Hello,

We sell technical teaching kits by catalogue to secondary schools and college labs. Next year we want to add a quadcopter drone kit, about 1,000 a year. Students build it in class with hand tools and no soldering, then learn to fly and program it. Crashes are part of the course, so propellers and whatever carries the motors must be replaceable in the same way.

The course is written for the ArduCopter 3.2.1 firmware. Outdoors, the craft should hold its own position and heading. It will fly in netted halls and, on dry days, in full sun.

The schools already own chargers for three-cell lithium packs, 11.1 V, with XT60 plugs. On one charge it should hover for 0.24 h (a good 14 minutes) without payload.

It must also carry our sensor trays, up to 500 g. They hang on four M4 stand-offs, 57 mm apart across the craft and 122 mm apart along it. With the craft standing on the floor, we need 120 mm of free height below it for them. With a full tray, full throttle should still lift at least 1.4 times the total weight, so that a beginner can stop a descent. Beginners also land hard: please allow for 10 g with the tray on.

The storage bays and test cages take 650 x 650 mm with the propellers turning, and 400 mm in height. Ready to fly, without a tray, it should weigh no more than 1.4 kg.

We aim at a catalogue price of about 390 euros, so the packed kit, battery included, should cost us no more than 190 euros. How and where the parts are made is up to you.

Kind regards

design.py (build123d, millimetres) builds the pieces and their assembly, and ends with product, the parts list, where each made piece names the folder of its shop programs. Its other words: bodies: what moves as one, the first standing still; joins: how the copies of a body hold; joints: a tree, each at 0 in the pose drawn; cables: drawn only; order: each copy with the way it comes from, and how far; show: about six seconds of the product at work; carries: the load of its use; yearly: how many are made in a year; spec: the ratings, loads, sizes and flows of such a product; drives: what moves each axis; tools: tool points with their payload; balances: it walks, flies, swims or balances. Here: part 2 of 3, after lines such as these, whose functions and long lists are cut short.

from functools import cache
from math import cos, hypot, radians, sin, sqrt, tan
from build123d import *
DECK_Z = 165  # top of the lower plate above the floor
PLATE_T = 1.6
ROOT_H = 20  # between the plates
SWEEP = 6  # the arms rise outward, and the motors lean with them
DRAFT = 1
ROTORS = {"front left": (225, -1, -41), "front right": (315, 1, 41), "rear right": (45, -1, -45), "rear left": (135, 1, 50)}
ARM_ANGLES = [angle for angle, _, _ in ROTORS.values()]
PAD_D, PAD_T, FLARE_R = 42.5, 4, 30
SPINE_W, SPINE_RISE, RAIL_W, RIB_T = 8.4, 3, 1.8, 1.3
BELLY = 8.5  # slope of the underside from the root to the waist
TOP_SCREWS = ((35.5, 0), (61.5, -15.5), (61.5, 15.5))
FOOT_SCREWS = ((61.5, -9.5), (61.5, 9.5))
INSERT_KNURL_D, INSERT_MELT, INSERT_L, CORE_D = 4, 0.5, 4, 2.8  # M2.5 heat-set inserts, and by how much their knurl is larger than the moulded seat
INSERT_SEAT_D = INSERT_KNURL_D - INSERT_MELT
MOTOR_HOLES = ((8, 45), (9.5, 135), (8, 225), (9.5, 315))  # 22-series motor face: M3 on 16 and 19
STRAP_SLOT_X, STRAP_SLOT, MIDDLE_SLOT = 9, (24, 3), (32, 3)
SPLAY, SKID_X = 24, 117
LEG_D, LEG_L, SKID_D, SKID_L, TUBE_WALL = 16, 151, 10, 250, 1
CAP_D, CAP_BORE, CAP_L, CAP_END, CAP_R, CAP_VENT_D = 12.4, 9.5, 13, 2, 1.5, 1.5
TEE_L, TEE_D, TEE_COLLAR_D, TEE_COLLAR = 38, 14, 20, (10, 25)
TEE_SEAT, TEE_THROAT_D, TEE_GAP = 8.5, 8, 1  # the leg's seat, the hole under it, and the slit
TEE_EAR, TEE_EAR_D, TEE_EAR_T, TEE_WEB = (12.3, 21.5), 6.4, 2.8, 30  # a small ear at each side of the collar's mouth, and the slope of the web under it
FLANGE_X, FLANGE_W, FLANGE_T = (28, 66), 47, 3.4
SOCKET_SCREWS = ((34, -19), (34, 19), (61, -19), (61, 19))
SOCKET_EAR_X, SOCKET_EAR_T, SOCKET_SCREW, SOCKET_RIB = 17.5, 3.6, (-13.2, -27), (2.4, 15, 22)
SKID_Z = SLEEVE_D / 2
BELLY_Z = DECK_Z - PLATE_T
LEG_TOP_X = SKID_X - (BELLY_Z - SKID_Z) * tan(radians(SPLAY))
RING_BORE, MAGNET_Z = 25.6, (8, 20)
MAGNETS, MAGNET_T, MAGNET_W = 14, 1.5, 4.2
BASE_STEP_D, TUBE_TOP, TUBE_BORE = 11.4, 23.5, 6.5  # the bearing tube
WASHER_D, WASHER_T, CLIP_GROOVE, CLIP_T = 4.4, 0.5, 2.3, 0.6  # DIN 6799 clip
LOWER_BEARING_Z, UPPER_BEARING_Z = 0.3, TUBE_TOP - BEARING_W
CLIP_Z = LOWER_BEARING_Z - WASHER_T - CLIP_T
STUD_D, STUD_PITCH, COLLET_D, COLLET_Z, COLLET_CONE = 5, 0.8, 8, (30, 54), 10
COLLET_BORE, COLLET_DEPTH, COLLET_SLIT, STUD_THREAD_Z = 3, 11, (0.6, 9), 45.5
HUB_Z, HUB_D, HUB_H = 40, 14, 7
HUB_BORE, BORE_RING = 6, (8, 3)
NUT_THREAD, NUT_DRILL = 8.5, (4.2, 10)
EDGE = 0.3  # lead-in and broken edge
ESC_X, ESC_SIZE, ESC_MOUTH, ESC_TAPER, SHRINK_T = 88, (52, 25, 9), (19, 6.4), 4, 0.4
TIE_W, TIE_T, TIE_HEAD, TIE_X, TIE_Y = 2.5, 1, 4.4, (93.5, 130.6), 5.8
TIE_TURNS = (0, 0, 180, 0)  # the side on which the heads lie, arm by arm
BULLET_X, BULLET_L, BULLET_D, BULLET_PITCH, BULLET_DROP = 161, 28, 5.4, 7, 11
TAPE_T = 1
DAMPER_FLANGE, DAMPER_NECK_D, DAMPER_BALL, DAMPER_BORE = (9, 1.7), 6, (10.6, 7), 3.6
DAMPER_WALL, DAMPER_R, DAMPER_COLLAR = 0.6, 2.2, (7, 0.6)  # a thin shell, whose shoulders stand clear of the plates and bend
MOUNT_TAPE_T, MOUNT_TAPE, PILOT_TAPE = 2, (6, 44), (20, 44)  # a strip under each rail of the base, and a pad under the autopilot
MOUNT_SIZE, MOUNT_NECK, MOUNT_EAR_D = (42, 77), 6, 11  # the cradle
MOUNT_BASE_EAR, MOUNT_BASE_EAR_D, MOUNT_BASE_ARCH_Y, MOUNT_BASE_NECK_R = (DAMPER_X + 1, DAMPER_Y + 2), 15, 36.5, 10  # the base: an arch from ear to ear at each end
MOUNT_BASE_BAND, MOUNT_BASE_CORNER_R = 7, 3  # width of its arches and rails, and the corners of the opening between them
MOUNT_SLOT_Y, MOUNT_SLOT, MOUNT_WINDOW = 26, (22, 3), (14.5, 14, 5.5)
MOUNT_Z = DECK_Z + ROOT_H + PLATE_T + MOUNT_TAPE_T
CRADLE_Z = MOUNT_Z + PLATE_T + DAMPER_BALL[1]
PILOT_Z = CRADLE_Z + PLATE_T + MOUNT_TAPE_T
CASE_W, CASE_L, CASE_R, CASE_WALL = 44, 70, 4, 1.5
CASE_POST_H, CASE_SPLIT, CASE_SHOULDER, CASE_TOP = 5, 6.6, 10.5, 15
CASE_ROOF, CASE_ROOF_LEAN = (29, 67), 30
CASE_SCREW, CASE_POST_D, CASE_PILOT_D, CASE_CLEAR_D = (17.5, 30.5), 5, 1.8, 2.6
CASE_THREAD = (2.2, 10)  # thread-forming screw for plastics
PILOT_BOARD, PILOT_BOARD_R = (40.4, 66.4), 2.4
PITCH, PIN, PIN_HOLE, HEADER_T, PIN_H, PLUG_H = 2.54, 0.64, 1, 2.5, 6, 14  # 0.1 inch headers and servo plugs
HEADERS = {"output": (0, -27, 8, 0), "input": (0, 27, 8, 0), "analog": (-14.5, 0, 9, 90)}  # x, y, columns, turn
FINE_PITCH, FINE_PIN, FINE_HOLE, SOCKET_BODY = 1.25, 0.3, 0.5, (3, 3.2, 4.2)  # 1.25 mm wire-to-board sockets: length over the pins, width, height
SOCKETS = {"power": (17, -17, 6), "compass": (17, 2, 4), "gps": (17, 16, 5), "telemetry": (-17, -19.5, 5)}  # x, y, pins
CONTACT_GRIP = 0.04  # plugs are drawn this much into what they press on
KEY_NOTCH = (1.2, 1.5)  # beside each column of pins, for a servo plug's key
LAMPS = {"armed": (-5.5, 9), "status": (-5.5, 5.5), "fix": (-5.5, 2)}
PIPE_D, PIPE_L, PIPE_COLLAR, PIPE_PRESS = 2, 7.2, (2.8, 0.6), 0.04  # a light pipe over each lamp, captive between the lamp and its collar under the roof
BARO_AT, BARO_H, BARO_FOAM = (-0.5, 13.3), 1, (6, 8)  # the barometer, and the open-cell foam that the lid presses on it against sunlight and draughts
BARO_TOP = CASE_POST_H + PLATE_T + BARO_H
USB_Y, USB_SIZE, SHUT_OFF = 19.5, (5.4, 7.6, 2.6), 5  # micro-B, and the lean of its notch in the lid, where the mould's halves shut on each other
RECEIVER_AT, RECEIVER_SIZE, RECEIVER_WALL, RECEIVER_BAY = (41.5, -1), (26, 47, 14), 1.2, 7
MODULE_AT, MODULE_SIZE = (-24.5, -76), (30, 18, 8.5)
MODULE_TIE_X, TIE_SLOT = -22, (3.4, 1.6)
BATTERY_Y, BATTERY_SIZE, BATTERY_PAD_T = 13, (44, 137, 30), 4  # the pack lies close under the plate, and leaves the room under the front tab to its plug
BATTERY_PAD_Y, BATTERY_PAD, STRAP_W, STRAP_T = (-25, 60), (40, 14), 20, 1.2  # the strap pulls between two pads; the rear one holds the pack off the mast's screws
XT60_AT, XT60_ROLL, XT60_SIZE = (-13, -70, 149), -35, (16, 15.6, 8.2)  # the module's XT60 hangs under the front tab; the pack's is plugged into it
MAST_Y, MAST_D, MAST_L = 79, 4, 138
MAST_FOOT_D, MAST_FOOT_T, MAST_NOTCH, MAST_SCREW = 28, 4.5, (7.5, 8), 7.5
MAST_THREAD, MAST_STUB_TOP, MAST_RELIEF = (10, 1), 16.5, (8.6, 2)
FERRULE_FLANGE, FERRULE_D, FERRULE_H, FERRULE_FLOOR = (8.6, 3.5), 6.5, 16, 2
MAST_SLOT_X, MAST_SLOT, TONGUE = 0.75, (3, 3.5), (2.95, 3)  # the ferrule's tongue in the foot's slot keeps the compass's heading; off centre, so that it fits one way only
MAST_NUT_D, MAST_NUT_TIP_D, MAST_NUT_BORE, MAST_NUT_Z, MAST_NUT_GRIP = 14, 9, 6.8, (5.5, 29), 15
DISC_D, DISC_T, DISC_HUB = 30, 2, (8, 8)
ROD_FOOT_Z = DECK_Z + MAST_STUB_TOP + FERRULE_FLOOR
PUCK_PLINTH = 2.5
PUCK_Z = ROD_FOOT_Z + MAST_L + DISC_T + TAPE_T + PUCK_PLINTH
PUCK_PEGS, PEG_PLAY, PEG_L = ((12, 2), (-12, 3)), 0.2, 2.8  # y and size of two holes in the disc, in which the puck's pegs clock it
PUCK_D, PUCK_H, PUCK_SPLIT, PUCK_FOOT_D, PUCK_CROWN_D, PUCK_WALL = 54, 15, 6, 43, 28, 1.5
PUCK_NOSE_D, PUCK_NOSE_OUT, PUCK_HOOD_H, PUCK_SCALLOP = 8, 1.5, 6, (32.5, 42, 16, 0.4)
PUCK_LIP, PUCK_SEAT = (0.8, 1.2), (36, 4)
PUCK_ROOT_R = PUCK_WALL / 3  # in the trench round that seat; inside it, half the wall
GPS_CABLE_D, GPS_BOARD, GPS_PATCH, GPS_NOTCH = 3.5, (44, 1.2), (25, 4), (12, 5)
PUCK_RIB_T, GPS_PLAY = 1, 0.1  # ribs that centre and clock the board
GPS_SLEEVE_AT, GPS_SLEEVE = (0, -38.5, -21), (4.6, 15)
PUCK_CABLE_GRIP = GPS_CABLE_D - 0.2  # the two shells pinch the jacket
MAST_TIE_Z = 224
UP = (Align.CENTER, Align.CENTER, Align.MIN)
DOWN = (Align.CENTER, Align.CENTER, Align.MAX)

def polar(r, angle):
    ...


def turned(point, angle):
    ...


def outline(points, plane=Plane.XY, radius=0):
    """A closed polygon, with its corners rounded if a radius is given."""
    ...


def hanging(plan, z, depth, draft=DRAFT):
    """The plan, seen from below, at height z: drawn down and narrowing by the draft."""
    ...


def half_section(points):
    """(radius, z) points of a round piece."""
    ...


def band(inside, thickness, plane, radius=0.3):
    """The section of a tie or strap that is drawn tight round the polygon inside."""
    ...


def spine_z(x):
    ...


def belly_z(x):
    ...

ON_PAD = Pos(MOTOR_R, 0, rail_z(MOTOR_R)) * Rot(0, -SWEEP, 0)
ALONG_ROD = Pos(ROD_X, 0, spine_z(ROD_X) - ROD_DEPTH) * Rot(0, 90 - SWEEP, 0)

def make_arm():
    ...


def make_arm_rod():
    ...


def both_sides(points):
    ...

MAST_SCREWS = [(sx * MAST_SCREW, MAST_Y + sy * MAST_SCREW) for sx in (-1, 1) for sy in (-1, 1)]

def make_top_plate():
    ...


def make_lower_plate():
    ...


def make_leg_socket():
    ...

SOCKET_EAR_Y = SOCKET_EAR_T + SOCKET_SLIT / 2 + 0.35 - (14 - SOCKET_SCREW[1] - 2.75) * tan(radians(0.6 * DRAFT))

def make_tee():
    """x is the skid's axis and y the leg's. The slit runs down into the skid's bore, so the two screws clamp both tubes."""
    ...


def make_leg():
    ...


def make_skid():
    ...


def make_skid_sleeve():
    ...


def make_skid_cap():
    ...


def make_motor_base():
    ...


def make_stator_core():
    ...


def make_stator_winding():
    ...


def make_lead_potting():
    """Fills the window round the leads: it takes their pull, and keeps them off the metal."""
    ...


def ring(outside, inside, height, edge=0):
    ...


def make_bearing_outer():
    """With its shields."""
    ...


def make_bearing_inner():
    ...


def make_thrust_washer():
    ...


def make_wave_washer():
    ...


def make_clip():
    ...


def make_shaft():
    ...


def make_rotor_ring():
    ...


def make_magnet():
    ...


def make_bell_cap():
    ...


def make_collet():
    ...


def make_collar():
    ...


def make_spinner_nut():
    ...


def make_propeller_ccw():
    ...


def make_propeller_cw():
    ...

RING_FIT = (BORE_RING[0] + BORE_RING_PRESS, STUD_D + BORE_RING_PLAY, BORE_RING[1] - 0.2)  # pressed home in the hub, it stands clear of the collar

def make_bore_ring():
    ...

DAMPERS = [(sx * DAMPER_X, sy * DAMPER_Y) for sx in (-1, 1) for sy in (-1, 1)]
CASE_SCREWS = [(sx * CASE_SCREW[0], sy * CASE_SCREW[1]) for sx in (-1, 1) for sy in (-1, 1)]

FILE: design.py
def mount_base_plan():
    """An open frame: two straight rails, which pass inside the top plate's screws, and two arches."""
    ear, r, rail = Vector(MOUNT_BASE_EAR), MOUNT_BASE_EAR_D / 2, MOUNT_SIZE[0] / 2
    rise = ear.Y - MOUNT_BASE_ARCH_Y
    arch_r = (ear.X**2 + rise**2 - r**2) / (2 * (r + rise))
    arch = Vector(0, MOUNT_BASE_ARCH_Y + arch_r)
    neck = Vector(rail + MOUNT_BASE_NECK_R, ear.Y - sqrt((r + MOUNT_BASE_NECK_R) ** 2 - (rail + MOUNT_BASE_NECK_R - ear.X) ** 2))
    on_ear = lambda toward: ear + (toward - ear).normalized() * r
    with BuildSketch() as opening:
        Rectangle(2 * (rail - MOUNT_BASE_BAND), 2 * MOUNT_BASE_ARCH_Y)
        with Locations(arch, -arch):
            Circle(arch_r + MOUNT_BASE_BAND, mode=Mode.SUBTRACT)
        fillet(opening.vertices(), MOUNT_BASE_CORNER_R)
    with BuildSketch() as plan:
        with BuildLine():
            TangentArc((0, MOUNT_BASE_ARCH_Y), on_ear(arch), tangent=(1, 0))
            ThreePointArc(on_ear(arch), on_ear(2 * ear), on_ear(neck))
            TangentArc((rail, neck.Y), on_ear(neck), tangent=(0, 1))
            Line((rail, neck.Y), (rail, 0))
            mirror(about=Plane.YZ)
            mirror(about=Plane.XZ)
        make_face()
        add(opening.sketch, mode=Mode.SUBTRACT)
    return plan.sketch


def mount_cradle_plan():
    with BuildSketch() as plan:
        Rectangle(*MOUNT_SIZE)
        for x, y in DAMPERS:
            SlotCenterPoint((x - x / abs(x) * MOUNT_NECK, y - y / abs(y) * MOUNT_NECK), (x, y), MOUNT_EAR_D)
        fillet([v for v in plan.vertices() if abs(abs(v.X) - MOUNT_SIZE[0] / 2) < 0.01 or abs(abs(v.Y) - MOUNT_SIZE[1] / 2) < 0.01], 5)
        with GridLocations(0, 2 * MOUNT_SLOT_Y, 1, 2):
            SlotOverall(*MOUNT_SLOT, mode=Mode.SUBTRACT)
        x, pitch, r = MOUNT_WINDOW
        for side in (-1, 1):
            for k in (-1, 0, 1):
                way = side * (-1 if k else 1)
                add(outline([(side * x + way * (px - r / 4), k * pitch + py) for px, py in (polar(r, a) for a in (0, 120, 240))], radius=1), mode=Mode.SUBTRACT)
    return plan.sketch


def mount_plate(plan):
    with BuildPart() as plate:
        extrude(plan, PLATE_T)
        with Locations(*DAMPERS):
            Hole(DAMPER_NECK_D / 2)
    return plate.part


def make_mount_base():
    return mount_plate(mount_base_plan())


def make_mount_cradle():
    return mount_plate(mount_cradle_plan())


DAMPER_END = DAMPER_BALL[1] / 2 + PLATE_T + DAMPER_FLANGE[1]


def damper_section():
    """Half section: the ball, and at each end a collar, the neck that sits in a plate, and a flange."""
    (ball_d, high), (collar_d, collar_h) = DAMPER_BALL, DAMPER_COLLAR
    with BuildSketch(Plane.XZ) as section:
        RectangleRounded(ball_d, high - 2 * collar_h, DAMPER_R)
        Rectangle(collar_d, high)
        Rectangle(DAMPER_NECK_D, 2 * DAMPER_END)
        with GridLocations(0, 2 * DAMPER_END - DAMPER_FLANGE[1], 1, 2):
            RectangleRounded(*DAMPER_FLANGE, 0.6)
        RectangleRounded(ball_d - 2 * DAMPER_WALL, high - 2 * (collar_h + DAMPER_WALL), DAMPER_R - DAMPER_WALL, mode=Mode.SUBTRACT)
        with Locations((DAMPER_BORE / 2, 0)):
            Rectangle(ball_d, 3 * DAMPER_END, align=(Align.MAX, Align.CENTER), mode=Mode.SUBTRACT)
    return section.sketch


def make_damper():
    with BuildPart() as damper:
        revolve(damper_section(), Axis.Z)
    return damper.part


def case_plan(z, inset=0):
    with BuildSketch(Plane.XY.offset(z)) as plan:
        RectangleRounded(CASE_W - 2 * inset, CASE_L - 2 * inset, CASE_R - inset)
    return plan.sketch


def tray_room():
    return hanging(case_plan(0, CASE_WALL), CASE_SPLIT, CASE_SPLIT - CASE_WALL)


@cache
def make_pilot_tray():
    with BuildPart() as tray:
        add(hanging(case_plan(0), CASE_SPLIT, CASE_SPLIT))
        fillet(tray.edges().group_by(Axis.Z)[0], 1)
        add(tray_room(), mode=Mode.SUBTRACT)
        fillet([e for e in tray.edges() if abs(e.center().Z - CASE_WALL) < 0.01], CASE_WALL / 3)
        for x, y in CASE_SCREWS:  # posts, joined to the corners
            with BuildSketch(Plane.XY.offset(CASE_POST_H)):
                with Locations((x + x / abs(x) * 0.5, y + y / abs(y) * 0.5)):
                    RectangleRounded(CASE_POST_D + 1, CASE_POST_D + 1, 2)
            extrude(amount=CASE_WALL - CASE_POST_H - 0.2, taper=-DRAFT)
        with Locations(*CASE_SCREWS):
            Hole(CASE_PILOT_D / 2)
    return tray.part


def case_openings():
    """Windows over the headers and sockets: x, y, width, length."""
    windows = [(x, y, *(n * PITCH + 1.2, 3 * PITCH + 1.2)[:: -1 if turn else 1]) for x, y, n, turn in HEADERS.values()]
    return windows + [(x, y, SOCKET_BODY[1] + 1, (n - 1) * FINE_PITCH + SOCKET_BODY[0] + 1) for x, y, n in SOCKETS.values()]


def lid_room():
    """The hollow under the lid."""
    with BuildPart() as room:
        extrude(case_plan(CASE_SPLIT, CASE_WALL), CASE_SHOULDER - CASE_WALL - CASE_SPLIT, taper=DRAFT)
        lean = CASE_WALL / cos(radians(CASE_ROOF_LEAN)) - CASE_WALL * tan(radians(CASE_ROOF_LEAN))
        loft([roof_plan(CASE_SHOULDER - CASE_WALL, lean, CASE_WALL), roof_plan(CASE_TOP - CASE_WALL, lean + (CASE_TOP - CASE_SHOULDER) * tan(radians(CASE_ROOF_LEAN)), CASE_WALL + 0.2)])
        with BuildSketch(Plane.XY.offset(CASE_SHOULDER)):
            with Locations(*[(x + x / abs(x) * 0.5, y + y / abs(y) * 0.5) for x, y in CASE_SCREWS]):
                RectangleRounded(CASE_POST_D + 1.2, CASE_POST_D + 1.2, 2)
        extrude(amount=CASE_SPLIT - CASE_SHOULDER, taper=DRAFT, mode=Mode.SUBTRACT)
        with BuildSketch(Plane.XY.offset(CASE_SPLIT)):
            with Locations((-CASE_W / 2, USB_Y)):
                Rectangle(2 * USB_SIZE[0] + 3, USB_SIZE[1] + 1.2)
        extrude(amount=CASE_SHOULDER - CASE_SPLIT, taper=SHUT_OFF)
    return room.part


def roof_plan(z, side, end):
    with BuildSketch(Plane.XY.offset(z)) as plan:
        RectangleRounded(CASE_ROOF[0] - 2 * side, CASE_ROOF[1] + 2.4 - 2 * end, 1.2)
    return plan.sketch


@cache
def make_pilot_lid():
    with BuildPart() as lid:
        extrude(case_plan(CASE_SPLIT), CASE_SHOULDER - CASE_SPLIT, taper=DRAFT)
        loft([roof_plan(CASE_SHOULDER, 0, 0), roof_plan(CASE_TOP, (CASE_TOP - CASE_SHOULDER) * tan(radians(CASE_ROOF_LEAN)), 0.2)])
        add(lid_room(), mode=Mode.SUBTRACT)
        with BuildSketch(Plane.XY.offset(CASE_SPLIT)):
            for x, y, wide, long in case_openings():
                with Locations((x, y)):
                    RectangleRounded(wide, long, 0.6)
        extrude(amount=CASE_TOP - CASE_SPLIT, taper=-DRAFT, mode=Mode.SUBTRACT)
        with BuildSketch(Plane.XY.offset(CASE_SPLIT)):
            with Locations(*CASE_SCREWS):
                Circle(CASE_CLEAR_D / 2)
        extrude(amount=CASE_TOP - CASE_SPLIT, taper=-DRAFT, mode=Mode.SUBTRACT)
        with BuildSketch(Plane.XY.offset(CASE_TOP)):
            for x, y, columns, turn in HEADERS.values():
                inward = -Vector(x, y).normalized() * (3 * PITCH + 1.2) / 2
                with Locations(Pos(Vector(x, y) + inward) * Rot(0, 0, turn)):
                    with GridLocations(PITCH, 0, columns, 1):
                        Rectangle(KEY_NOTCH[0], 2 * KEY_NOTCH[1])
            with Locations(*LAMPS.values()):
                Circle((PIPE_D - PIPE_PRESS) / 2)
        extrude(amount=-2 * CASE_WALL, mode=Mode.SUBTRACT)
    return lid.part


def make_light_pipe():
    with BuildPart() as pipe:
        Cylinder(PIPE_D / 2, PIPE_L, align=DOWN)
        chamfer(pipe.edges().sort_by(Axis.Z)[-1], EDGE)
        with Locations((0, 0, -CASE_WALL)):
            Cylinder(PIPE_COLLAR[0] / 2, PIPE_COLLAR[1], align=DOWN)
    return pipe.part


def header_pins(columns):
    return [((c - (columns - 1) / 2) * PITCH, r * PITCH) for c in range(columns) for r in (-1, 0, 1)]


def socket_pins(count):
    return [(0, (k - (count - 1) / 2) * FINE_PITCH) for k in range(count)]


def pilot_board_plan():
    with BuildSketch() as plan:
        RectangleRounded(*PILOT_BOARD, PILOT_BOARD_R)
    return plan.sketch


def make_pilot_board():
    with BuildPart() as board:
        with BuildSketch():
            add(pilot_board_plan())
            with Locations(*CASE_SCREWS):
                Circle(CASE_CLEAR_D / 2, mode=Mode.SUBTRACT)
            with Locations(*[Vector(x, y) + Vector(turned(p, turn)) for x, y, n, turn in HEADERS.values() for p in header_pins(n)]):
                Circle(PIN_HOLE / 2, mode=Mode.SUBTRACT)
            with Locations(*[Vector(x, y) + Vector(p) for x, y, n in SOCKETS.values() for p in socket_pins(n)]):
                Circle(FINE_HOLE / 2, mode=Mode.SUBTRACT)
        extrude(amount=PLATE_T)
    return board.part


def header(columns):
    with BuildPart() as part:
        Box(columns * PITCH, 3 * PITCH, HEADER_T, align=UP)
        with Locations(*[(x, y, -3) for x, y in header_pins(columns)]):
            Box(PIN, PIN, 3 + HEADER_T + PIN_H, align=UP)
    return part.part


def make_servo_header():
    return header(HEADERS["output"][2])


def make_analog_header():
    return header(HEADERS["analog"][2])


def make_servo_plug():
    with BuildPart() as plug:
        Box(PITCH - 0.04, 3 * PITCH, PLUG_H, align=UP)
        with GridLocations(0, PITCH, 1, 3):
            Box(PIN - CONTACT_GRIP, PIN - CONTACT_GRIP, PIN_H + 0.5, align=UP, mode=Mode.SUBTRACT)
            with Locations((0, 0, PLUG_H)):
                Box(1.6, 1.6, 4, align=DOWN, mode=Mode.SUBTRACT)
    return plug.part


def fine_socket(count):
    extra, wide, high = SOCKET_BODY
    with BuildPart() as socket:
        Box(wide, (count - 1) * FINE_PITCH + extra, high, align=UP)
        with Locations((0, 0, 1)):
            Box(wide - 1, (count - 1) * FINE_PITCH + extra - 1, high, align=UP, mode=Mode.SUBTRACT)
        with Locations(*socket_pins(count)):
            Box(FINE_PIN, FINE_PIN, 2.3, align=DOWN)
    return socket.part


def fine_plug(count):
    extra, wide, high = SOCKET_BODY
    with BuildPart() as plug:
        Box(wide - 1 + CONTACT_GRIP, (count - 1) * FINE_PITCH + extra - 1 + CONTACT_GRIP, high, align=UP)
        with Locations((0, 0, high - 0.8)):
            Box(wide - 0.4, (count - 1) * FINE_PITCH + extra, 0.8, align=UP)
    return plug.part


def make_usb_socket():
    deep, wide, high = USB_SIZE
    with BuildPart() as socket:
        extrude(outline([(-wide / 2 + 0.9, 0), (wide / 2 - 0.9, 0), (wide / 2, 1), (wide / 2, high), (-wide / 2, high), (-wide / 2, 1)], Plane.YZ), deep)
        with Locations((0, 0, high / 2 + 0.1)):
            Box(2 * deep - 3, wide - 1.4, high - 0.9, mode=Mode.SUBTRACT)
    return socket.part


# ================================================================ mast and puck
MAST_FOOT_OUTSIDE = [(MAST_THREAD[0] / 2 - 0.6, MAST_STUB_TOP), (MAST_THREAD[0] / 2, MAST_STUB_TOP - 0.6), (MAST_THREAD[0] / 2, MAST_FOOT_T), (MAST_FOOT_D / 2, MAST_FOOT_T),
                     (MAST_FOOT_D / 2, 0)]
FERRULE_OUTSIDE = [(FERRULE_D / 2 - EDGE, FERRULE_H), (FERRULE_D / 2, FERRULE_H - EDGE), (FERRULE_D / 2, FERRULE_FLANGE[1]), (FERRULE_FLANGE[0] / 2, FERRULE_FLANGE[1]),
                   (FERRULE_FLANGE[0] / 2, 0)]
MAST_NUT_OUTSIDE = [(MAST_NUT_TIP_D / 2, MAST_NUT_Z[1]), (MAST_NUT_D / 2, MAST_NUT_Z[0] + MAST_NUT_GRIP), (MAST_NUT_D / 2, MAST_NUT_Z[0])]
DISC_OUTSIDE = [(DISC_HUB[0] / 2 - EDGE, -DISC_HUB[1]), (DISC_HUB[0] / 2, EDGE - DISC_HUB[1]), (DISC_HUB[0] / 2, 0), (DISC_D / 2, 0), (DISC_D / 2, DISC_T)]
ROD_BORE, MAST_NUT_THREAD_TOP = MAST_D + 0.1, MAST_STUB_TOP + 1.6


def make_mast_foot():
    with BuildPart() as foot:
        revolve(half_section([(0, 0), (0, MAST_STUB_TOP), *MAST_FOOT_OUTSIDE]), Axis.Z)
        with Locations((MAST_SLOT_X, 0, MAST_STUB_TOP)):
            Box(MAST_SLOT[0], MAST_FOOT_D, MAST_SLOT[1], align=DOWN, mode=Mode.SUBTRACT)
        with BuildSketch(Plane.XZ):
            with Locations((MAST_THREAD[0] / 2, MAST_FOOT_T)):
                Rectangle(MAST_THREAD[0] - MAST_RELIEF[0], MAST_RELIEF[1], align=(Align.CENTER, Align.MIN))
        revolve(axis=Axis.Z, mode=Mode.SUBTRACT)
        with BuildSketch():
            with PolarLocations(MAST_FOOT_D / 2, 4):
                SlotOverall(MAST_FOOT_D - 2 * MAST_NOTCH[0], MAST_NOTCH[1])
            with GridLocations(2 * MAST_SCREW, 2 * MAST_SCREW, 2, 2):
                Circle(3 / 2)
        extrude(amount=MAST_FOOT_T, mode=Mode.SUBTRACT)
    return foot.part


def make_mast_ferrule():
    wide, deep = TONGUE
    with BuildPart() as ferrule:
        Cylinder(FERRULE_FLANGE[0] / 2, deep, align=DOWN)
        flank = [(wide / 2, 0), (wide / 2, EDGE - deep), (wide / 2 - EDGE, -deep)]
        tongue = outline([(MAST_SLOT_X + side * x, z) for side in (1, -1) for x, z in flank[::side]], Plane.XZ)
        extrude(tongue, FERRULE_FLANGE[0], both=True, mode=Mode.INTERSECT)
        revolve(half_section([(0, 0), (0, FERRULE_FLOOR), (ROD_BORE / 2, FERRULE_FLOOR), (ROD_BORE / 2, FERRULE_H), *FERRULE_OUTSIDE]), Axis.Z)
    return ferrule.part


def make_mast_nut():
    """Its shoulder draws the ferrule down on the foot."""
    seat, r = MAST_STUB_TOP + FERRULE_FLANGE[1], MAST_THREAD[0] / 2
    core = r - MAST_THREAD[1] / 2
    with BuildPart() as nut:
        revolve(half_section([*MAST_NUT_OUTSIDE, (r, MAST_NUT_Z[0]), (r, MAST_NUT_THREAD_TOP), (core, MAST_NUT_THREAD_TOP), (core, seat), (MAST_NUT_BORE / 2, seat),
                              (MAST_NUT_BORE / 2, MAST_NUT_Z[1])]), Axis.Z)
    return nut.part


def make_mast_rod():
    with BuildPart() as rod:
        Cylinder(MAST_D / 2, MAST_L, align=UP)
        chamfer(rod.edges().filter_by(GeomType.CIRCLE), EDGE)
    return rod.part


def make_mast_disc():
    with BuildPart() as disc:
        revolve(half_section([(0, 0), (ROD_BORE / 2, 0), (ROD_BORE / 2, -DISC_HUB[1]), *DISC_OUTSIDE, (0, DISC_T)]), Axis.Z)
        for y, d in PUCK_PEGS:
            with Locations((0, y)):
                Hole(d / 2)
    return disc.part


def dome(inset, foot_z, crown_d, crown_z):
    """Half section of a shell of the puck, from the seam to its flat."""
    r, way = PUCK_D / 2 - inset, 1 if crown_z > foot_z else -1
    with BuildSketch(Plane.XZ) as section:
        with BuildLine():
            Polyline((r, foot_z), (0, foot_z), (0, crown_z - way * inset), (crown_d / 2, crown_z - way * inset))
            Spline((crown_d / 2, crown_z - way * inset), (r, foot_z), tangents=((1, -way * 0.12), (0.06, -way)))
        make_face()
    return section.sketch


def puck_nose(d):
    with BuildPart() as nose:
        with Locations(Pos(0, -PUCK_D / 2 - PUCK_NOSE_OUT, PUCK_SPLIT) * Rot(-90, 0, 0)):
            Cylinder(d / 2, 9, align=UP)
    return nose.part


def puck_hood(inset):
    """The arch over the cable, which leans back into the lid."""
    with BuildPart() as hood:
        with BuildSketch(Plane.XZ.offset(PUCK_D / 2 + PUCK_NOSE_OUT - inset)):
            with Locations((0, PUCK_SPLIT)):
                Ellipse(PUCK_NOSE_D / 2 - inset, PUCK_HOOD_H - inset)
        extrude(amount=-PUCK_D / 4)
        split(bisect_by=Plane(origin=(0, inset - PUCK_D / 2 - PUCK_NOSE_OUT, PUCK_SPLIT), z_dir=(0, 1, -tan(radians(5 * DRAFT)))), keep=Keep.TOP)
    return hood.part


def puck_plinth(inset, top):
    r, bottom = PUCK_FOOT_D / 2 - inset, inset - PUCK_PLINTH
    return half_section([(0, bottom), (r - (top - bottom) * tan(radians(3 * DRAFT)), bottom), (r, top), (0, top)])


def puck_base_room():
    floor, board_top = PUCK_WALL - PUCK_PLINTH, PUCK_SEAT[1] + GPS_BOARD[1]
    with BuildPart() as room:
        revolve(dome(PUCK_WALL, PUCK_SPLIT, PUCK_FOOT_D - 1, 0), Axis.Z)
        revolve(puck_plinth(PUCK_WALL, PUCK_WALL), Axis.Z)
        d, high = PUCK_SEAT  # a ring carries the board
        revolve(half_section([(d / 2 - 0.7, floor), (d / 2 + 0.7, floor), (d / 2 + 0.55, high), (d / 2 - 0.55, high)]), Axis.Z, mode=Mode.SUBTRACT)
        roots = room.edges().filter_by(GeomType.CIRCLE).group_by(Axis.Z)[0].sort_by(SortBy.RADIUS)
        fillet(roots[1:], PUCK_ROOT_R)
        fillet(room.edges().filter_by(GeomType.CIRCLE).group_by(Axis.Z)[0].sort_by(SortBy.RADIUS)[0], PUCK_WALL / 2)
        # two ribs stand in the board's notch, and two behind its rim
        with BuildSketch(Plane.XY.offset(board_top)):
            with Locations((0, GPS_NOTCH[1] - GPS_BOARD[0] / 2 - GPS_PLAY)):
                with GridLocations(GPS_NOTCH[0] - PUCK_RIB_T - 2 * GPS_PLAY, 0, 2, 1):
                    Rectangle(PUCK_RIB_T, 2 * GPS_NOTCH[1], align=(Align.CENTER, Align.MAX))
            with PolarLocations(GPS_BOARD[0] / 2 + GPS_PLAY, 2, 30, 240):
                Rectangle(GPS_NOTCH[1], PUCK_RIB_T, align=(Align.MIN, Align.CENTER))
        extrude(amount=floor - board_top, taper=-DRAFT, mode=Mode.SUBTRACT)
    return room.part


@cache
def make_puck_base():
    with BuildPart() as base:
        revolve(dome(0, PUCK_SPLIT, PUCK_FOOT_D, 0), Axis.Z)
        revolve(puck_plinth(0, 0), Axis.Z)
        foot, shoulder = base.edges().filter_by(GeomType.CIRCLE).sort_by(Axis.Z)[:2]
        fillet([foot, shoulder], 2 * PUCK_WALL / 3)
        add(puck_nose(PUCK_NOSE_D))
        split(bisect_by=Plane.XY.offset(PUCK_SPLIT), keep=Keep.BOTTOM)
        add([puck_base_room(), puck_nose(PUCK_CABLE_GRIP)], mode=Mode.SUBTRACT)
        r, (thick, high) = PUCK_D / 2 - PUCK_WALL, PUCK_LIP  # three lugs centre the lid
        for angle in (90, 210, 330):
            lug = half_section([(r - thick - 0.5, PUCK_WALL), (r - 0.8, PUCK_WALL), (r + 0.4, PUCK_SPLIT - 1.5), (r + 0.4, PUCK_SPLIT), (r - 0.2, PUCK_SPLIT),
                                (r - 0.5, PUCK_SPLIT + high), (r - thick - 0.4, PUCK_SPLIT + high)])
            revolve(Rot(0, 0, angle - 8) * lug, Axis.Z, 16)
        for y, d in PUCK_PEGS:
            with Locations((0, y, -PUCK_PLINTH)):
                Cylinder((d - PEG_PLAY) / 2, PEG_L, align=DOWN)
        chamfer(base.edges().group_by(Axis.Z)[0], EDGE)
    return base.part


@cache
def make_puck_lid():
    at, angle, r, deep = PUCK_SCALLOP
    with BuildPart() as scallops:
        with BuildSketch(Plane.XY.offset(PUCK_SPLIT + 1)):
            with Locations(polar(at, 270 - angle), polar(at, 270 + angle)):
                Circle(r)
        extrude(amount=PUCK_H, taper=-2 * DRAFT)
        revolve(dome(deep, PUCK_SPLIT, PUCK_CROWN_D, PUCK_H), Axis.Z, mode=Mode.SUBTRACT)
    with BuildPart() as lid:
        revolve(dome(0, PUCK_SPLIT, PUCK_CROWN_D, PUCK_H), Axis.Z)
        add(scallops.part, mode=Mode.SUBTRACT)
        with Locations((0, 0, PUCK_H)):  # seat of the label
            Cylinder(PUCK_CROWN_D / 2 - 1, 0.3, align=DOWN, mode=Mode.SUBTRACT)
        add(puck_hood(0))
        split(bisect_by=Plane.XY.offset(PUCK_SPLIT), keep=Keep.TOP)
        revolve(dome(PUCK_WALL, PUCK_SPLIT, PUCK_CROWN_D, PUCK_H), Axis.Z, mode=Mode.SUBTRACT)
        add(puck_hood(PUCK_WALL), mode=Mode.SUBTRACT)
        add(puck_nose(PUCK_CABLE_GRIP), mode=Mode.SUBTRACT)
    return lid.part


def make_gps_module():
    with BuildPart() as module:
        Cylinder(GPS_BOARD[0] / 2, GPS_BOARD[1], align=UP)
        with Locations((0, -GPS_BOARD[0] / 2, 0)):
            Box(GPS_NOTCH[0], 2 * GPS_NOTCH[1], 4, mode=Mode.SUBTRACT)  # notch for the cable
        with Locations((0, 0, GPS_BOARD[1])):
            Box(GPS_PATCH[0], GPS_PATCH[0], GPS_PATCH[1], align=UP)  # patch antenna
            with Locations((0, 17, 0)):
                Box(3, 3, 1, align=UP)  # compass
        Box(12.2, 16, 2.2, align=DOWN)  # satellite receiver
    return module.part


def make_cable_sleeve():
    return ring(GPS_SLEEVE[0], GPS_CABLE_D, GPS_SLEEVE[1], EDGE)


# ================================================================ bought electronics
def shrink_sleeve(size, mouth, taper, radius):
    """Along x from 0, hanging under z = 0."""
    length, wide, high = size
    stations = ((0, *mouth), (taper, wide, high), (length - taper, wide, high), (length, *mouth))
    with BuildPart() as sleeve:
        for wall, mode in ((0, Mode.ADD), (SHRINK_T, Mode.SUBTRACT)):
            for x, w, h in stations:
                with BuildSketch(Plane(origin=(x, 0, -high / 2), x_dir=(0, 1, 0), z_dir=(1, 0, 0))):
                    RectangleRounded(w - 2 * wall, h - 2 * wall, radius - wall)
            loft(ruled=True, mode=mode)
    return sleeve.part


def make_esc_sleeve():
    return shrink_sleeve(ESC_SIZE, ESC_MOUTH, ESC_TAPER, 2)

ESC_BOARD_Z = -ESC_SIZE[2] / 2


def make_esc_board():
    length, wide, high = ESC_SIZE
    can = high - 2 * SHRINK_T - 0.2
    with BuildPart() as board:
        with Locations((ESC_TAPER + can - 0.5, 0, ESC_BOARD_Z)):
            Box(length - 2 * ESC_TAPER - can, wide - 2 * SHRINK_T, 1.2, align=(Align.MIN, Align.CENTER, Align.CENTER))
        with Locations((ESC_TAPER + can / 2 + 0.2, 0, ESC_BOARD_Z)):
            Cylinder(can / 2, 16, rotation=(90, 0, 0))  # capacitor
        with Locations((length * 0.6, 0, ESC_BOARD_Z - 0.6)):
            with GridLocations(11, 7, 3, 2):
                Box(6, 5, 2, align=DOWN)  # the bridge's six transistors
        with Locations((length * 0.62, 0, ESC_BOARD_Z + 0.6)):
            Box(7, 7, 1.2, align=UP)  # microcontroller
            with Locations((-14, -5), (-14, 5)):
                Box(6.5, 6, 2.3, align=UP)  # regulators
    return board.part


def make_heat_spreader():
    with BuildPart() as plate:
        with Locations((ESC_SIZE[0] * 0.6, 0, ESC_BOARD_Z - 2.6)):
            Box(32, ESC_SIZE[1] - 5, ESC_SIZE[2] / 2 - 2.6 - SHRINK_T, align=DOWN)
    return plate.part


def make_bullet_pair():
    """Along z: plug and socket pushed together, in their sleeving."""
    r = BULLET_D / 2
    with BuildPart() as pair:
        revolve(half_section([(0, 0), (r - 1, 0), (r - 0.3, 5), (r - 0.3, BULLET_L * 0.4), (r, BULLET_L * 0.42), (r, BULLET_L - 6), (r - 1, BULLET_L), (0, BULLET_L)]), Axis.Z)
    return pair.part


def make_module_sleeve():
    return shrink_sleeve(MODULE_SIZE, (MODULE_SIZE[1] - 2, MODULE_SIZE[2] - 1.5), 2, 2)


MODULE_BOARD_Z = 3.6 - MODULE_SIZE[2]  # its top


def make_module_board():
    length, wide, high = MODULE_SIZE
    with BuildPart() as board:
        with Locations((length / 2, 0, MODULE_BOARD_Z - 1.2)):
            Box(length - 5, wide - 2 * SHRINK_T, 1.2, align=UP)
            Box(6.4, 3.2, 2.4 - SHRINK_T, align=DOWN)  # shunt
            with Locations((2, 3, 1.2)):
                Box(7, 7, high - 3.6 - SHRINK_T, align=UP)  # choke of the 5.3 V converter
            with Locations((3, -4.5, 1.2), (9, 2, 1.2)):
                Box(4, 4, 1.5, align=UP)  # converter, current amplifier
            with Locations((-9, 0, 1.2)):
                Box(4, 9, 3.4, align=UP)  # socket of the autopilot's lead
    return board.part


RECEIVER_COLUMNS = 7
RECEIVER_PINS = Pos(0, RECEIVER_BAY - RECEIVER_SIZE[1] / 2, RECEIVER_SIZE[2] / 2) * Rot(90, 0, 0)


def make_receiver_case():
    wide, long, high = RECEIVER_SIZE
    with BuildPart() as case:
        Box(wide, long, high, align=UP)
        fillet(case.edges().filter_by(Axis.Z), 2)
        chamfer(case.edges().group_by(Axis.Z)[-1], 0.8)
        with Locations((0, 0, RECEIVER_WALL)):
            Box(wide - 2 * RECEIVER_WALL, long - 2 * RECEIVER_WALL, high - 2 * RECEIVER_WALL, align=UP, mode=Mode.SUBTRACT)
        with Locations(RECEIVER_PINS):
            Box(RECEIVER_COLUMNS * PITCH + 1, 3 * PITCH + 1, RECEIVER_BAY, align=UP, mode=Mode.SUBTRACT)
        with Locations((0, 4, high)):
            Box(wide - 7, long - 18, 0.6, mode=Mode.SUBTRACT)  # recess of the label
        with Locations(*[(x, long / 2, high / 2) for x in (-8, 8)]):
            Cylinder(1, 2 * RECEIVER_WALL + 1, rotation=(90, 0, 0), mode=Mode.SUBTRACT)
    return case.part


def make_receiver_board():
    wide, long, high = RECEIVER_SIZE
    with BuildPart() as board:
        with Locations((0, RECEIVER_BAY / 2 - RECEIVER_WALL / 2, RECEIVER_WALL)):
            Box(wide - 2 * RECEIVER_WALL, long - RECEIVER_BAY - RECEIVER_WALL, 1.6, align=UP)
            with Locations((0, 6, 1.6)):
                Box(14, 16, 2.4, align=UP)  # radio under its screen
        with Locations(RECEIVER_PINS):
            Box(RECEIVER_COLUMNS * PITCH, 3 * PITCH + 1, HEADER_T, align=DOWN)
            with Locations(*header_pins(RECEIVER_COLUMNS)):
                Box(PIN, PIN, PIN_H, align=UP)
    return board.part


def make_battery_wrap():
    with BuildPart() as wrap:
        Box(*BATTERY_SIZE, align=DOWN)
        fillet(wrap.edges().filter_by(Axis.Y), 2)
        with Locations((0, 0, -0.6)):
            Box(BATTERY_SIZE[0] - 2.4, BATTERY_SIZE[1] - 2, BATTERY_SIZE[2] - 1.2, align=DOWN, mode=Mode.SUBTRACT)
        with Locations((0, -BATTERY_SIZE[1] / 2, -BATTERY_SIZE[2] / 2 + 3)):
            Box(38, 2, 7, mode=Mode.SUBTRACT)  # the leads leave here
    return wrap.part


CELL_T = (BATTERY_SIZE[2] - 1.2) / 3


def make_battery_cells():
    """Three pouch cells, stacked and taped together."""
    with BuildPart() as cells:
        with BuildSketch(Plane.XZ):
            with GridLocations(0, CELL_T, 1, 3):
                RectangleRounded(BATTERY_SIZE[0] - 2.4, CELL_T, 2)
        extrude(amount=BATTERY_SIZE[1] / 2 - 5, both=True)
        with Locations(*[(x, 5 - BATTERY_SIZE[1] / 2, k * CELL_T) for x in (-10, 10) for k in (-1, 0, 1)]):
            Box(10, 6, 0.4)  # tabs
    return cells.part


def make_battery_strap():
    """z = 0 is the lower plate's underside."""
    slot, side, bottom = STRAP_SLOT_X - STRAP_SLOT[1] / 2 + 0.3, BATTERY_SIZE[0] / 2, -BATTERY_PAD_T - BATTERY_SIZE[2]
    half = [(side, bottom), (side, -BATTERY_PAD_T), (slot, -BATTERY_PAD_T), (slot, PLATE_T)]
    with BuildPart() as strap:
        extrude(band([*half, *[(-x, z) for x, z in half[::-1]]], STRAP_T, Plane.XZ), STRAP_W / 2, both=True)
    return strap.part


def xt60(sleeve):
    """Along x from the mating face; two corners are cut off, so that it goes in one way only."""
    length, wide, high = XT60_SIZE
    shape = lambda w, h: outline([(-w / 2, -h / 2), (w / 2 - 2.4, -h / 2), (w / 2, 2.4 - h / 2), (w / 2, h / 2 - 2.4), (w / 2 - 2.4, h / 2), (-w / 2, h / 2)], Plane.YZ)
    with BuildPart() as plug:
        extrude(shape(wide, high), -length if sleeve else length / 2)
        extrude(shape(wide - 2, high - 2), -length / 2, mode=Mode.SUBTRACT if sleeve else Mode.ADD)
    return plug.part


def make_module_plug():
    return xt60(True)


def make_battery_plug():
    return xt60(False)


def pad(wide, long, thick):
    with BuildPart() as part:
        with BuildSketch():
            RectangleRounded(wide, long, 2)
        extrude(amount=thick)
    return part.part


def cable_tie(inside, head):
    """Round the polygon inside, in the plane x = 0."""
    with BuildPart() as tie:
        extrude(band(inside, TIE_T, Plane.YZ), TIE_W / 2, both=True)
        with Locations((0, *head)):
            Box(TIE_HEAD, TIE_HEAD, TIE_HEAD - 0.8)
    return tie.part


UNDER_ARM = Pos(ESC_X, 0, belly_z(ESC_X)) * Rot(0, -BELLY, 0)


def arm_tie(x):
    """Over the spine, down through the truss and round the speed controller."""
    top, under = spine_z(x + TIE_W / 2), belly_z(x) - TAPE_T / cos(radians(BELLY))
    bottom = under - ESC_SIZE[2] / cos(radians(BELLY)) - TIE_W / 2 * tan(radians(BELLY))
    half = [(ESC_SIZE[1] / 2 - 1, bottom), (ESC_SIZE[1] / 2, bottom + 1), (ESC_SIZE[1] / 2, under), (TIE_Y, under), (TIE_Y, top - 0.4), (SPINE_W / 2, top)]
    return cable_tie([*half, *[(-y, z) for y, z in half[::-1]]], (-ESC_SIZE[1] / 2 - TIE_HEAD / 2 - 0.2, bottom))


def make_module_tie():
    """Round the module, and through two slots of the lower plate."""
    back, front, top = MODULE_AT[1] + MODULE_SIZE[1] / 2 + 0.1, MODULE_AT[1] - MODULE_SIZE[1] / 2 - 0.1, MODULE_SIZE[2]
    return cable_tie([(front, -PLATE_T), (back, -PLATE_T), (back, top), (front, top)], (front - TIE_HEAD / 2 - 0.2, TIE_HEAD / 2))


def make_mast_tie():
    with BuildPart() as tie:
        with BuildSketch():
            with Locations((0, -GPS_CABLE_D / 2)):
                SlotCenterToCenter(GPS_CABLE_D, MAST_D + 2 * TIE_T, rotation=90)
                SlotCenterToCenter(GPS_CABLE_D, MAST_D, rotation=90, mode=Mode.SUBTRACT)
        extrude(amount=TIE_W / 2, both=True)
        with Locations((-MAST_D / 2 - TIE_HEAD / 2 - 0.2, 0, 0)):
            Box(TIE_HEAD, TIE_HEAD - 0.8, TIE_HEAD)
    return tie.part


# ================================================================ standard parts
def screw(d, length, head_d, head_h, key, round_head=False):
    with BuildPart() as part:
        Cylinder(head_d / 2, head_h, align=UP)
        fillet(part.edges().sort_by(Axis.Z)[-1], head_h * (0.8 if round_head else 0.12))
        Cylinder(d / 2, length, align=DOWN)
        with BuildSketch(Plane.XY.offset(head_h)):
            RegularPolygon(key / 2, 6, major_radius=False)
        extrude(amount=-head_h * 0.55, mode=Mode.SUBTRACT)
    return part.part


def cap_screw(d, length):
    return screw(d, length, d + (2.5 if d == 3 else 2), d, d - 0.5)


def make_case_screw():
    with BuildPart() as part:
        Cylinder(2.1, 1.8, align=UP)
        fillet(part.edges().sort_by(Axis.Z)[-1], 0.8)
        Cylinder(CASE_THREAD[0] / 2, CASE_THREAD[1], align=DOWN)
        with Locations((0, 0, 1.8)):
            Box(2.2, 0.5, 2, mode=Mode.SUBTRACT)
            Box(0.5, 2.2, 2, mode=Mode.SUBTRACT)
    return part.part


def nut(d, across, high, collar=0):
    with BuildPart() as part:
        with BuildSketch():
            RegularPolygon(across / 2, 6, major_radius=False)
        extrude(amount=high)
        if collar:
            Cylinder(across / 2 - 0.15, high + collar, align=UP)
        Hole(d / 2)
    return part.part


def make_insert():
    with BuildPart() as insert:
        Cylinder(INSERT_SEAT_D / 2, INSERT_L, align=DOWN)
        Hole(2.5 / 2)
    return insert.part


# ================================================================ places
FLIP = Rot(180, 0, 0)
ARMS = [Pos(0, 0, DECK_Z) * Rot(0, 0, angle) for angle in ARM_ANGLES]
MOTORS = [arm * ON_PAD for arm in ARMS]
SPUN = [motor * Rot(0, 0, blades - angle) for motor, (angle, _, blades) in zip(MOTORS, ROTORS.values())]
HANDS = [hand for _, hand, _ in ROTORS.values()]
ESCS = [arm * UNDER_ARM * Pos(0, 0, -TAPE_T) for arm in ARMS]
BULLET_LINE = Pos(BULLET_X, 0, belly_z(BULLET_X) - BULLET_DROP) * Rot(0, 90 - SWEEP, 0)
SIDES = [Rot(0, 0, 180), Rot(0, 0, 0)]  # left, right
LEG_TOPS = [side * Pos(LEG_TOP_X, 0, BELLY_Z) * Rot(0, -SPLAY, 0) for side in SIDES]
LEG_FEET = [side * Pos(SKID_X, 0, SKID_Z) * Rot(0, -SPLAY, 0) for side in SIDES]
TEES = [foot * Rot(0, 0, 90) * Rot(90, 0, 0) for foot in LEG_FEET]
SKID_ENDS = [foot * Rot(turn, 0, 0) for foot in LEG_FEET for turn in (90, 270)]
TOP_Z = DECK_Z + ROOT_H + PLATE_T
PILOT = Pos(0, 0, PILOT_Z)
ON_BOARD = Pos(0, 0, PILOT_Z + CASE_POST_H + PLATE_T)
HEADER_AT = {name: ON_BOARD * Pos(x, y) * Rot(0, 0, turn) for name, (x, y, _, turn) in HEADERS.items()}
SOCKET_AT = {name: ON_BOARD * Pos(x, y) for name, (x, y, _) in SOCKETS.items()}
OUTPUT_PLUGS = [HEADER_AT["output"] * Pos((column - 3.5) * PITCH, 0, HEADER_T) for column in (7, 5, 6, 4)]  # in the order of ROTORS: outputs 1, 3, 2, 4
INPUT_PLUGS = [HEADER_AT["input"] * Pos((column - 3.5) * PITCH, 0, HEADER_T) for column in range(6)]
RECEIVER = Pos(*RECEIVER_AT, TOP_Z + TAPE_T)
RECEIVER_PLUGS = [RECEIVER * RECEIVER_PINS * Pos((column - 3) * PITCH, 0, 0) for column in range(6)]
MODULE = Pos(MODULE_AT[0] - MODULE_SIZE[0] / 2, MODULE_AT[1], DECK_Z + MODULE_SIZE[2])
BATTERY = Pos(0, BATTERY_Y, BELLY_Z - BATTERY_PAD_T)
XT60 = Pos(*XT60_AT) * Rot(XT60_ROLL, 0, 0)
MAST = Pos(0, MAST_Y, DECK_Z)
PUCK = Pos(0, MAST_Y, PUCK_Z)

if __name__ == "__main__":
    arm, arm_rod, insert = make_arm(), make_arm_rod(), make_insert()
    frame_screw, motor_screw, socket_screw, clamp_screw = cap_screw(2.5, 6), cap_screw(3, 8), cap_screw(3, 10), cap_screw(3, 14)
    lock_nut, mast_screw, case_screw = nut(3, 5.5, 2.4, 1.6), screw(3, 6, 5.7, 1.65, 2, True), make_case_screw()
    tee_screw, tee_nut = cap_screw(2.5, 8), nut(2.5, 5, 2)
    leg_socket, leg, tee, skid, skid_sleeve, skid_cap = make_leg_socket(), make_leg(), make_tee(), make_skid(), make_skid_sleeve(), make_skid_cap()
    motor_base, stator_core, stator_winding, bearing_outer, bearing_inner = make_motor_base(), make_stator_core(), make_stator_winding(), make_bearing_outer(), make_bearing_inner()
    shaft, thrust_washer, clip, bell_cap, rotor_ring, magnet = make_shaft(), make_thrust_washer(), make_clip(), make_bell_cap(), make_rotor_ring(), make_magnet()
    wave_washer, light_pipe = make_wave_washer(), make_light_pipe()
    lead_potting, collet, collar, bore_ring, spinner_nut = make_lead_potting(), make_collet(), make_collar(), make_bore_ring(), make_spinner_nut()
    esc_sleeve, esc_board, heat_spreader, esc_tape, bullet_pair = make_esc_sleeve(), make_esc_board(), make_heat_spreader(), pad(30, 18, TAPE_T), make_bullet_pair()
    inner_tie, outer_tie = arm_tie(TIE_X[0]), arm_tie(TIE_X[1])
    damper, servo_header, servo_plug, five_pin_socket = make_damper(), make_servo_header(), make_servo_plug(), fine_socket(5)
    battery_pad, mount_tape = pad(*BATTERY_PAD, BATTERY_PAD_T), pad(*MOUNT_TAPE, MOUNT_TAPE_T)
    assembly = Compound(children=[
        Pos(0, 0, BELLY_Z) * make_lower_plate(),  # Lower plate-1
        Pos(0, 0, TOP_Z - PLATE_T) * make_top_plate(),  # Top plate-1
        *[at * arm for at in ARMS],  # Arm
        *[at * ALONG_ROD * arm_rod for at in ARMS],  # Arm rod
        *[at * Pos(x, y, ROOT_H) * insert for at in ARMS for x, y in TOP_SCREWS],  # Insert
        *[at * Pos(x, y) * FLIP * insert for at in ARMS for x, y in FOOT_SCREWS],  # Insert
        *[at * Pos(x, y, ROOT_H + PLATE_T) * frame_screw for at in ARMS for x, y in TOP_SCREWS],  # Frame screw
        *[at * Pos(x, y, -PLATE_T) * FLIP * frame_screw for at in ARMS for x, y in FOOT_SCREWS],  # Frame screw
        *[at * leg_socket for at in LEG_TOPS],  # Leg socket
        *[side * Pos(x, y, BELLY_Z - FLANGE_T) * FLIP * socket_screw for side in SIDES for x, y in SOCKET_SCREWS],  # Socket screw
        *[side * Pos(x, y, DECK_Z) * lock_nut for side in SIDES for x, y in SOCKET_SCREWS],  # Lock nut
        *[at * Pos(SOCKET_SCREW[0], -SOCKET_EAR_Y, SOCKET_SCREW[1]) * Rot(90, 0, 0) * clamp_screw for at in LEG_TOPS],  # Clamp screw
        *[at * Pos(SOCKET_SCREW[0], SOCKET_EAR_Y, SOCKET_SCREW[1]) * Rot(-90, 0, 30) * lock_nut for at in LEG_TOPS],  # Lock nut
        *[at * Pos(0, 0, TEE_SEAT) * leg for at in LEG_FEET],  # Leg
        *[at * tee for at in TEES],  # Tee
        *[at * Pos(x, y, TEE_EAR_T) * tee_screw for at in TEES for x, y in both_sides([TEE_EAR])],  # Tee screw
        *[at * Pos(x, y, -TEE_EAR_T) * FLIP * Rot(0, 0, 30) * tee_nut for at in TEES for x, y in both_sides([TEE_EAR])],  # Tee nut
        *[at * Pos(0, 0, -SKID_L / 2) * skid for at in SKID_ENDS[::2]],  # Skid
        *[at * Pos(0, 0, TEE_L / 2 + 1) * skid_sleeve for at in SKID_ENDS],  # Skid sleeve
        *[at * Pos(0, 0, SKID_L / 2 + CAP_END - CAP_L) * skid_cap for at in SKID_ENDS],  # Skid cap
        *[at * motor_base for at in MOTORS],  # Motor base
        *[at * stator_core for at in MOTORS],  # Stator core
        *[at * stator_winding for at in MOTORS],  # Stator winding
        *[at * lead_potting for at in MOTORS],  # Lead potting
        *[at * Pos(0, 0, z) * bearing_outer for at in MOTORS for z in (LOWER_BEARING_Z, UPPER_BEARING_Z)],  # Bearing outer ring
        *[at * Pos(0, 0, z) * bearing_inner for at in SPUN for z in (LOWER_BEARING_Z, UPPER_BEARING_Z)],  # Bearing inner ring
        *[at * Pos(*polar(*hole), -PAD_T) * FLIP * motor_screw for at in MOTORS for hole in MOTOR_HOLES],  # Motor screw
        *[at * shaft for at in SPUN],  # Shaft
        *[at * Pos(0, 0, LOWER_BEARING_Z - WASHER_T) * thrust_washer for at in SPUN],  # Thrust washer
        *[at * Pos(0, 0, TUBE_TOP) * wave_washer for at in SPUN],  # Wave washer
        *[at * Pos(0, 0, CLIP_Z) * clip for at in SPUN],  # Shaft clip
        *[at * bell_cap for at in SPUN],  # Bell cap
        *[at * rotor_ring for at in SPUN],  # Rotor ring
        *[at * Rot(0, 0, k * 360 / MAGNETS) * Pos(0, 0, MAGNET_Z[0]) * magnet for at in SPUN for k in range(0, MAGNETS, 2)],  # Magnet
        *[at * Rot(0, 0, k * 360 / MAGNETS) * Pos(0, 0, MAGNET_Z[0]) * magnet for at in SPUN for k in range(1, MAGNETS, 2)],  # South magnet
        *[at * collet for at, hand in zip(SPUN, HANDS) if hand > 0],  # Collet
        *[at * collet for at, hand in zip(SPUN, HANDS) if hand < 0],  # Left-hand collet
        *[at * collar for at in SPUN],  # Collar
        *[at * Pos(0, 0, HUB_Z + BORE_RING[1] - RING_FIT[2]) * bore_ring for at in SPUN],  # Bore ring
        *[at * Pos(0, 0, HUB_Z + HUB_H / 2) * make_propeller_cw() for at, hand in zip(SPUN, HANDS) if hand < 0],  # Propeller CW
        *[at * Pos(0, 0, HUB_Z + HUB_H / 2) * make_propeller_ccw() for at, hand in zip(SPUN, HANDS) if hand > 0],  # Propeller CCW
        *[at * Pos(0, 0, HUB_Z + HUB_H) * spinner_nut for at, hand in zip(SPUN, HANDS) if hand > 0],  # Spinner nut
        *[at * Pos(0, 0, HUB_Z + HUB_H) * spinner_nut for at, hand in zip(SPUN, HANDS) if hand < 0],  # Left-hand spinner nut
        *[at * Pos(sum(TIE_X) / 2 - ESC_X + 1, 0) * esc_tape for at in ESCS],  # Controller tape
        *[at * esc_sleeve for at in ESCS],  # Controller sleeve
        *[at * esc_board for at in ESCS],  # Controller board
        *[at * heat_spreader for at in ESCS],  # Heat spreader
        *[at * Pos(TIE_X[0], 0) * Rot(0, 0, turn) * inner_tie for at, turn in zip(ARMS, TIE_TURNS)],  # Inner tie
        *[at * Pos(TIE_X[1], 0) * Rot(0, 0, turn) * outer_tie for at, turn in zip(ARMS, TIE_TURNS)],  # Outer tie
        *[at * BULLET_LINE * Pos(0, -BULLET_PITCH) * bullet_pair for at in ARMS],  # Red bullet pair
        *[at * BULLET_LINE * bullet_pair for at in ARMS],  # Black bullet pair
        *[at * BULLET_LINE * Pos(0, BULLET_PITCH) * bullet_pair for at in ARMS],  # Yellow bullet pair
        *[Pos(side * (MOUNT_SIZE[0] - MOUNT_BASE_BAND) / 2, 0, TOP_Z) * mount_tape for side in (-1, 1)],  # Mount tape
        Pos(0, 0, MOUNT_Z) * make_mount_base(),  # Mount base-1
        *[Pos(x, y, CRADLE_Z - DAMPER_BALL[1] / 2) * damper for x, y in DAMPERS],  # Damper
        Pos(0, 0, CRADLE_Z) * make_mount_cradle(),  # Mount cradle-1
        PILOT * Pos(0, 0, -MOUNT_TAPE_T) * pad(*PILOT_TAPE, MOUNT_TAPE_T),  # Autopilot tape-1
        PILOT * make_pilot_tray(),  # Autopilot tray-1
        PILOT * Pos(0, 0, CASE_POST_H) * make_pilot_board(),  # Autopilot board-1
        PILOT * make_pilot_lid(),  # Autopilot lid-1
        PILOT * Pos(*BARO_AT, BARO_TOP) * pad(*BARO_FOAM, CASE_TOP - CASE_WALL - BARO_TOP),  # Barometer foam-1
        *[PILOT * Pos(x, y, CASE_TOP) * light_pipe for x, y in LAMPS.values()],  # Light pipe
        *[PILOT * Pos(x, y, CASE_SHOULDER) * case_screw for x, y in CASE_SCREWS],  # Case screw
        *[HEADER_AT[name] * servo_header for name in ("output", "input")],  # Servo header
        HEADER_AT["analog"] * make_analog_header(),  # Analog header-1
        SOCKET_AT["power"] * fine_socket(6),  # Six-pin socket-1
        *[SOCKET_AT[name] * five_pin_socket for name in ("gps", "telemetry")],  # Five-pin socket
        SOCKET_AT["compass"] * fine_socket(4),  # Four-pin socket-1
        ON_BOARD * Pos(-PILOT_BOARD[0] / 2 - 0.8, USB_Y) * make_usb_socket(),  # USB socket-1
        SOCKET_AT["power"] * Pos(0, 0, 1) * fine_plug(6),  # Power plug-1
        SOCKET_AT["gps"] * Pos(0, 0, 1) * fine_plug(5),  # GPS plug-1
        SOCKET_AT["compass"] * Pos(0, 0, 1) * fine_plug(4),  # Compass plug-1
        *[at * servo_plug for at in OUTPUT_PLUGS + INPUT_PLUGS + RECEIVER_PLUGS],  # Servo plug
        RECEIVER * Pos(-4, 0, -TAPE_T) * pad(16, 40, TAPE_T),  # Receiver tape-1
        RECEIVER * make_receiver_case(),  # Receiver case-1
        RECEIVER * make_receiver_board(),  # Receiver board-1
        MODULE * make_module_sleeve(),  # Power module sleeve-1
        MODULE * make_module_board(),  # Power module board-1
        Pos(MODULE_TIE_X, 0, DECK_Z) * make_module_tie(),  # Module tie-1
        XT60 * make_module_plug(),  # Module plug-1
        XT60 * make_battery_plug(),  # Battery plug-1
        *[Pos(0, y, BELLY_Z - BATTERY_PAD_T) * battery_pad for y in BATTERY_PAD_Y],  # Battery pad
        BATTERY * make_battery_wrap(),  # Battery wrap-1
        BATTERY * Pos(0, 4, -BATTERY_SIZE[2] / 2) * make_battery_cells(),  # Battery cells-1
        Pos(0, 0, BELLY_Z) * make_battery_strap(),  # Battery strap-1
        MAST * make_mast_foot(),  # Mast foot-1
        *[Pos(x, y, BELLY_Z) * FLIP * mast_screw for x, y in MAST_SCREWS],  # Mast screw
        MAST * Pos(0, 0, MAST_STUB_TOP) * make_mast_ferrule(),  # Mast ferrule-1
        MAST * make_mast_nut(),  # Mast nut-1
        Pos(0, MAST_Y, ROD_FOOT_Z) * make_mast_rod(),  # Mast rod-1
        Pos(0, MAST_Y, ROD_FOOT_Z + MAST_L) * make_mast_disc(),  # Mast disc-1
        PUCK * Pos(0, 0, -PUCK_PLINTH - TAPE_T) * pad(20, 20, TAPE_T),  # Puck tape-1
        PUCK * make_puck_base(),  # Puck base-1
        PUCK * Pos(0, 0, PUCK_SEAT[1]) * make_gps_module(),  # GPS module-1
        PUCK * make_puck_lid(),  # Puck lid-1
        PUCK * Pos(*GPS_SLEEVE_AT) * make_cable_sleeve(),  # Cable sleeve-1
        Pos(0, MAST_Y, MAST_TIE_Z) * make_mast_tie(),  # Mast tie-1
    ])


# ================================================================ product
def copies(name, count, first=1):
    return [f"{name}-{first + k}" for k in range(count)]


def of_arm(name, k, each=1):
    """The copies of a piece that belong to arm k."""
    return copies(name, each, k * each + 1)


def rounded(vector):
    return [round(v, 3) for v in vector]


def spot(at, x=0, y=0, z=0):
    return rounded((at * Pos(x, y, z)).position)


def way(at, x=0, y=0, z=0):
    return rounded((at * Pos(x, y, z)).position - at.position)


def made(folder, material, finish, **more):
    return {"folder": folder, "material": material, "finish": finish, **more}


def bought(name, material, finish, grams, **more):
    return {"bought": name, "material": material, "finish": finish, "grams": grams, **more}


def thread(male, d, pitch, start, end, x=0, y=0):
    return {"male": male, "d": d, "pitch": pitch, "from": [x, y, start], "to": [x, y, end]}


def lead(d, colour, *points):
    """A cable on the frame through (point, direction) pairs."""
    return {"d": d, "finish": f"{colour} plastic", "through": [["frame", rounded(p), rounded(Vector(*v).normalized())] for p, v in points]}


def on(at, *points):
    """(point, direction) pairs that are given in the coordinates of a place."""
    return [(spot(at, *p), way(at, *v)) for p, v in points]


def handed(anticlockwise, clockwise):
    """For each rotor, its copy of a piece that comes in two hands."""
    return [f"{anticlockwise if hand > 0 else clockwise}-{HANDS[:k + 1].count(hand)}" for k, hand in enumerate(HANDS)]


PROPELLERS, COLLETS, SPINNERS = handed("Propeller CCW", "Propeller CW"), handed("Collet", "Left-hand collet"), handed("Spinner nut", "Left-hand spinner nut")
POLE_PAIRS = MAGNETS // 2
ROTOR_PIECES = {"Shaft": 1, "Bearing inner ring": 2, "Thrust washer": 1, "Wave washer": 1, "Shaft clip": 1, "Bell cap": 1, "Rotor ring": 1, "Magnet": POLE_PAIRS, "South magnet": POLE_PAIRS,
                "Collar": 1, "Bore ring": 1}
STUD_THREAD, SPINNER_THREAD = thread(True, STUD_D, STUD_PITCH, COLLET_Z[1], STUD_THREAD_Z), thread(False, STUD_D, STUD_PITCH, 0, NUT_THREAD)
NYLON, ALLOY = "PA6-GF30", "aluminium 6061-T6"
STATOR = "wound stator 22 x 12, 12 teeth, for a brushless motor of 820 rpm/V, 12 V 12 A"
ESC = "brushless speed controller 30 A, 2 to 3 cells"
RADIO = "six-channel receiver 2.4 GHz, 5 V 50 mA"
POWER = "power module 60 A, 5.3 V 3 A out, with voltage and current sensing"
PACK = "lithium-polymer battery 11.1 V 5000 mAh 35C, 3 cells, with balance lead"
BULLET = "3.5 mm bullet connector pair in sleeving, 40 A"

pieces = {
    "Lower plate": made("lower_plate", "FR4", "black plastic"),
    "Top plate": made("top_plate", "FR4", "black plastic"),  # bare laminate without a circuit, like the two plates of the mount
    "Arm": made("arm", NYLON, "black plastic"),
    "Arm rod": bought("carbon fibre rod 4 x 146", "carbon fibre", "black plastic", 2.9),
    "Insert": {"bought": "INSERT M2.5x4"},  # knurl 4.0, for the standard hole of d + 1.0
    "Frame screw": {"bought": "ISO4762 M2.5x6", "finish": "zinc steel"},
    "Leg socket": made("leg_socket", NYLON, "black plastic"),
    "Socket screw": {"bought": "ISO4762 M3x10"},
    "Clamp screw": {"bought": "ISO4762 M3x14", "finish": "zinc steel"},
    "Lock nut": {"bought": "ISO10511 M3"},
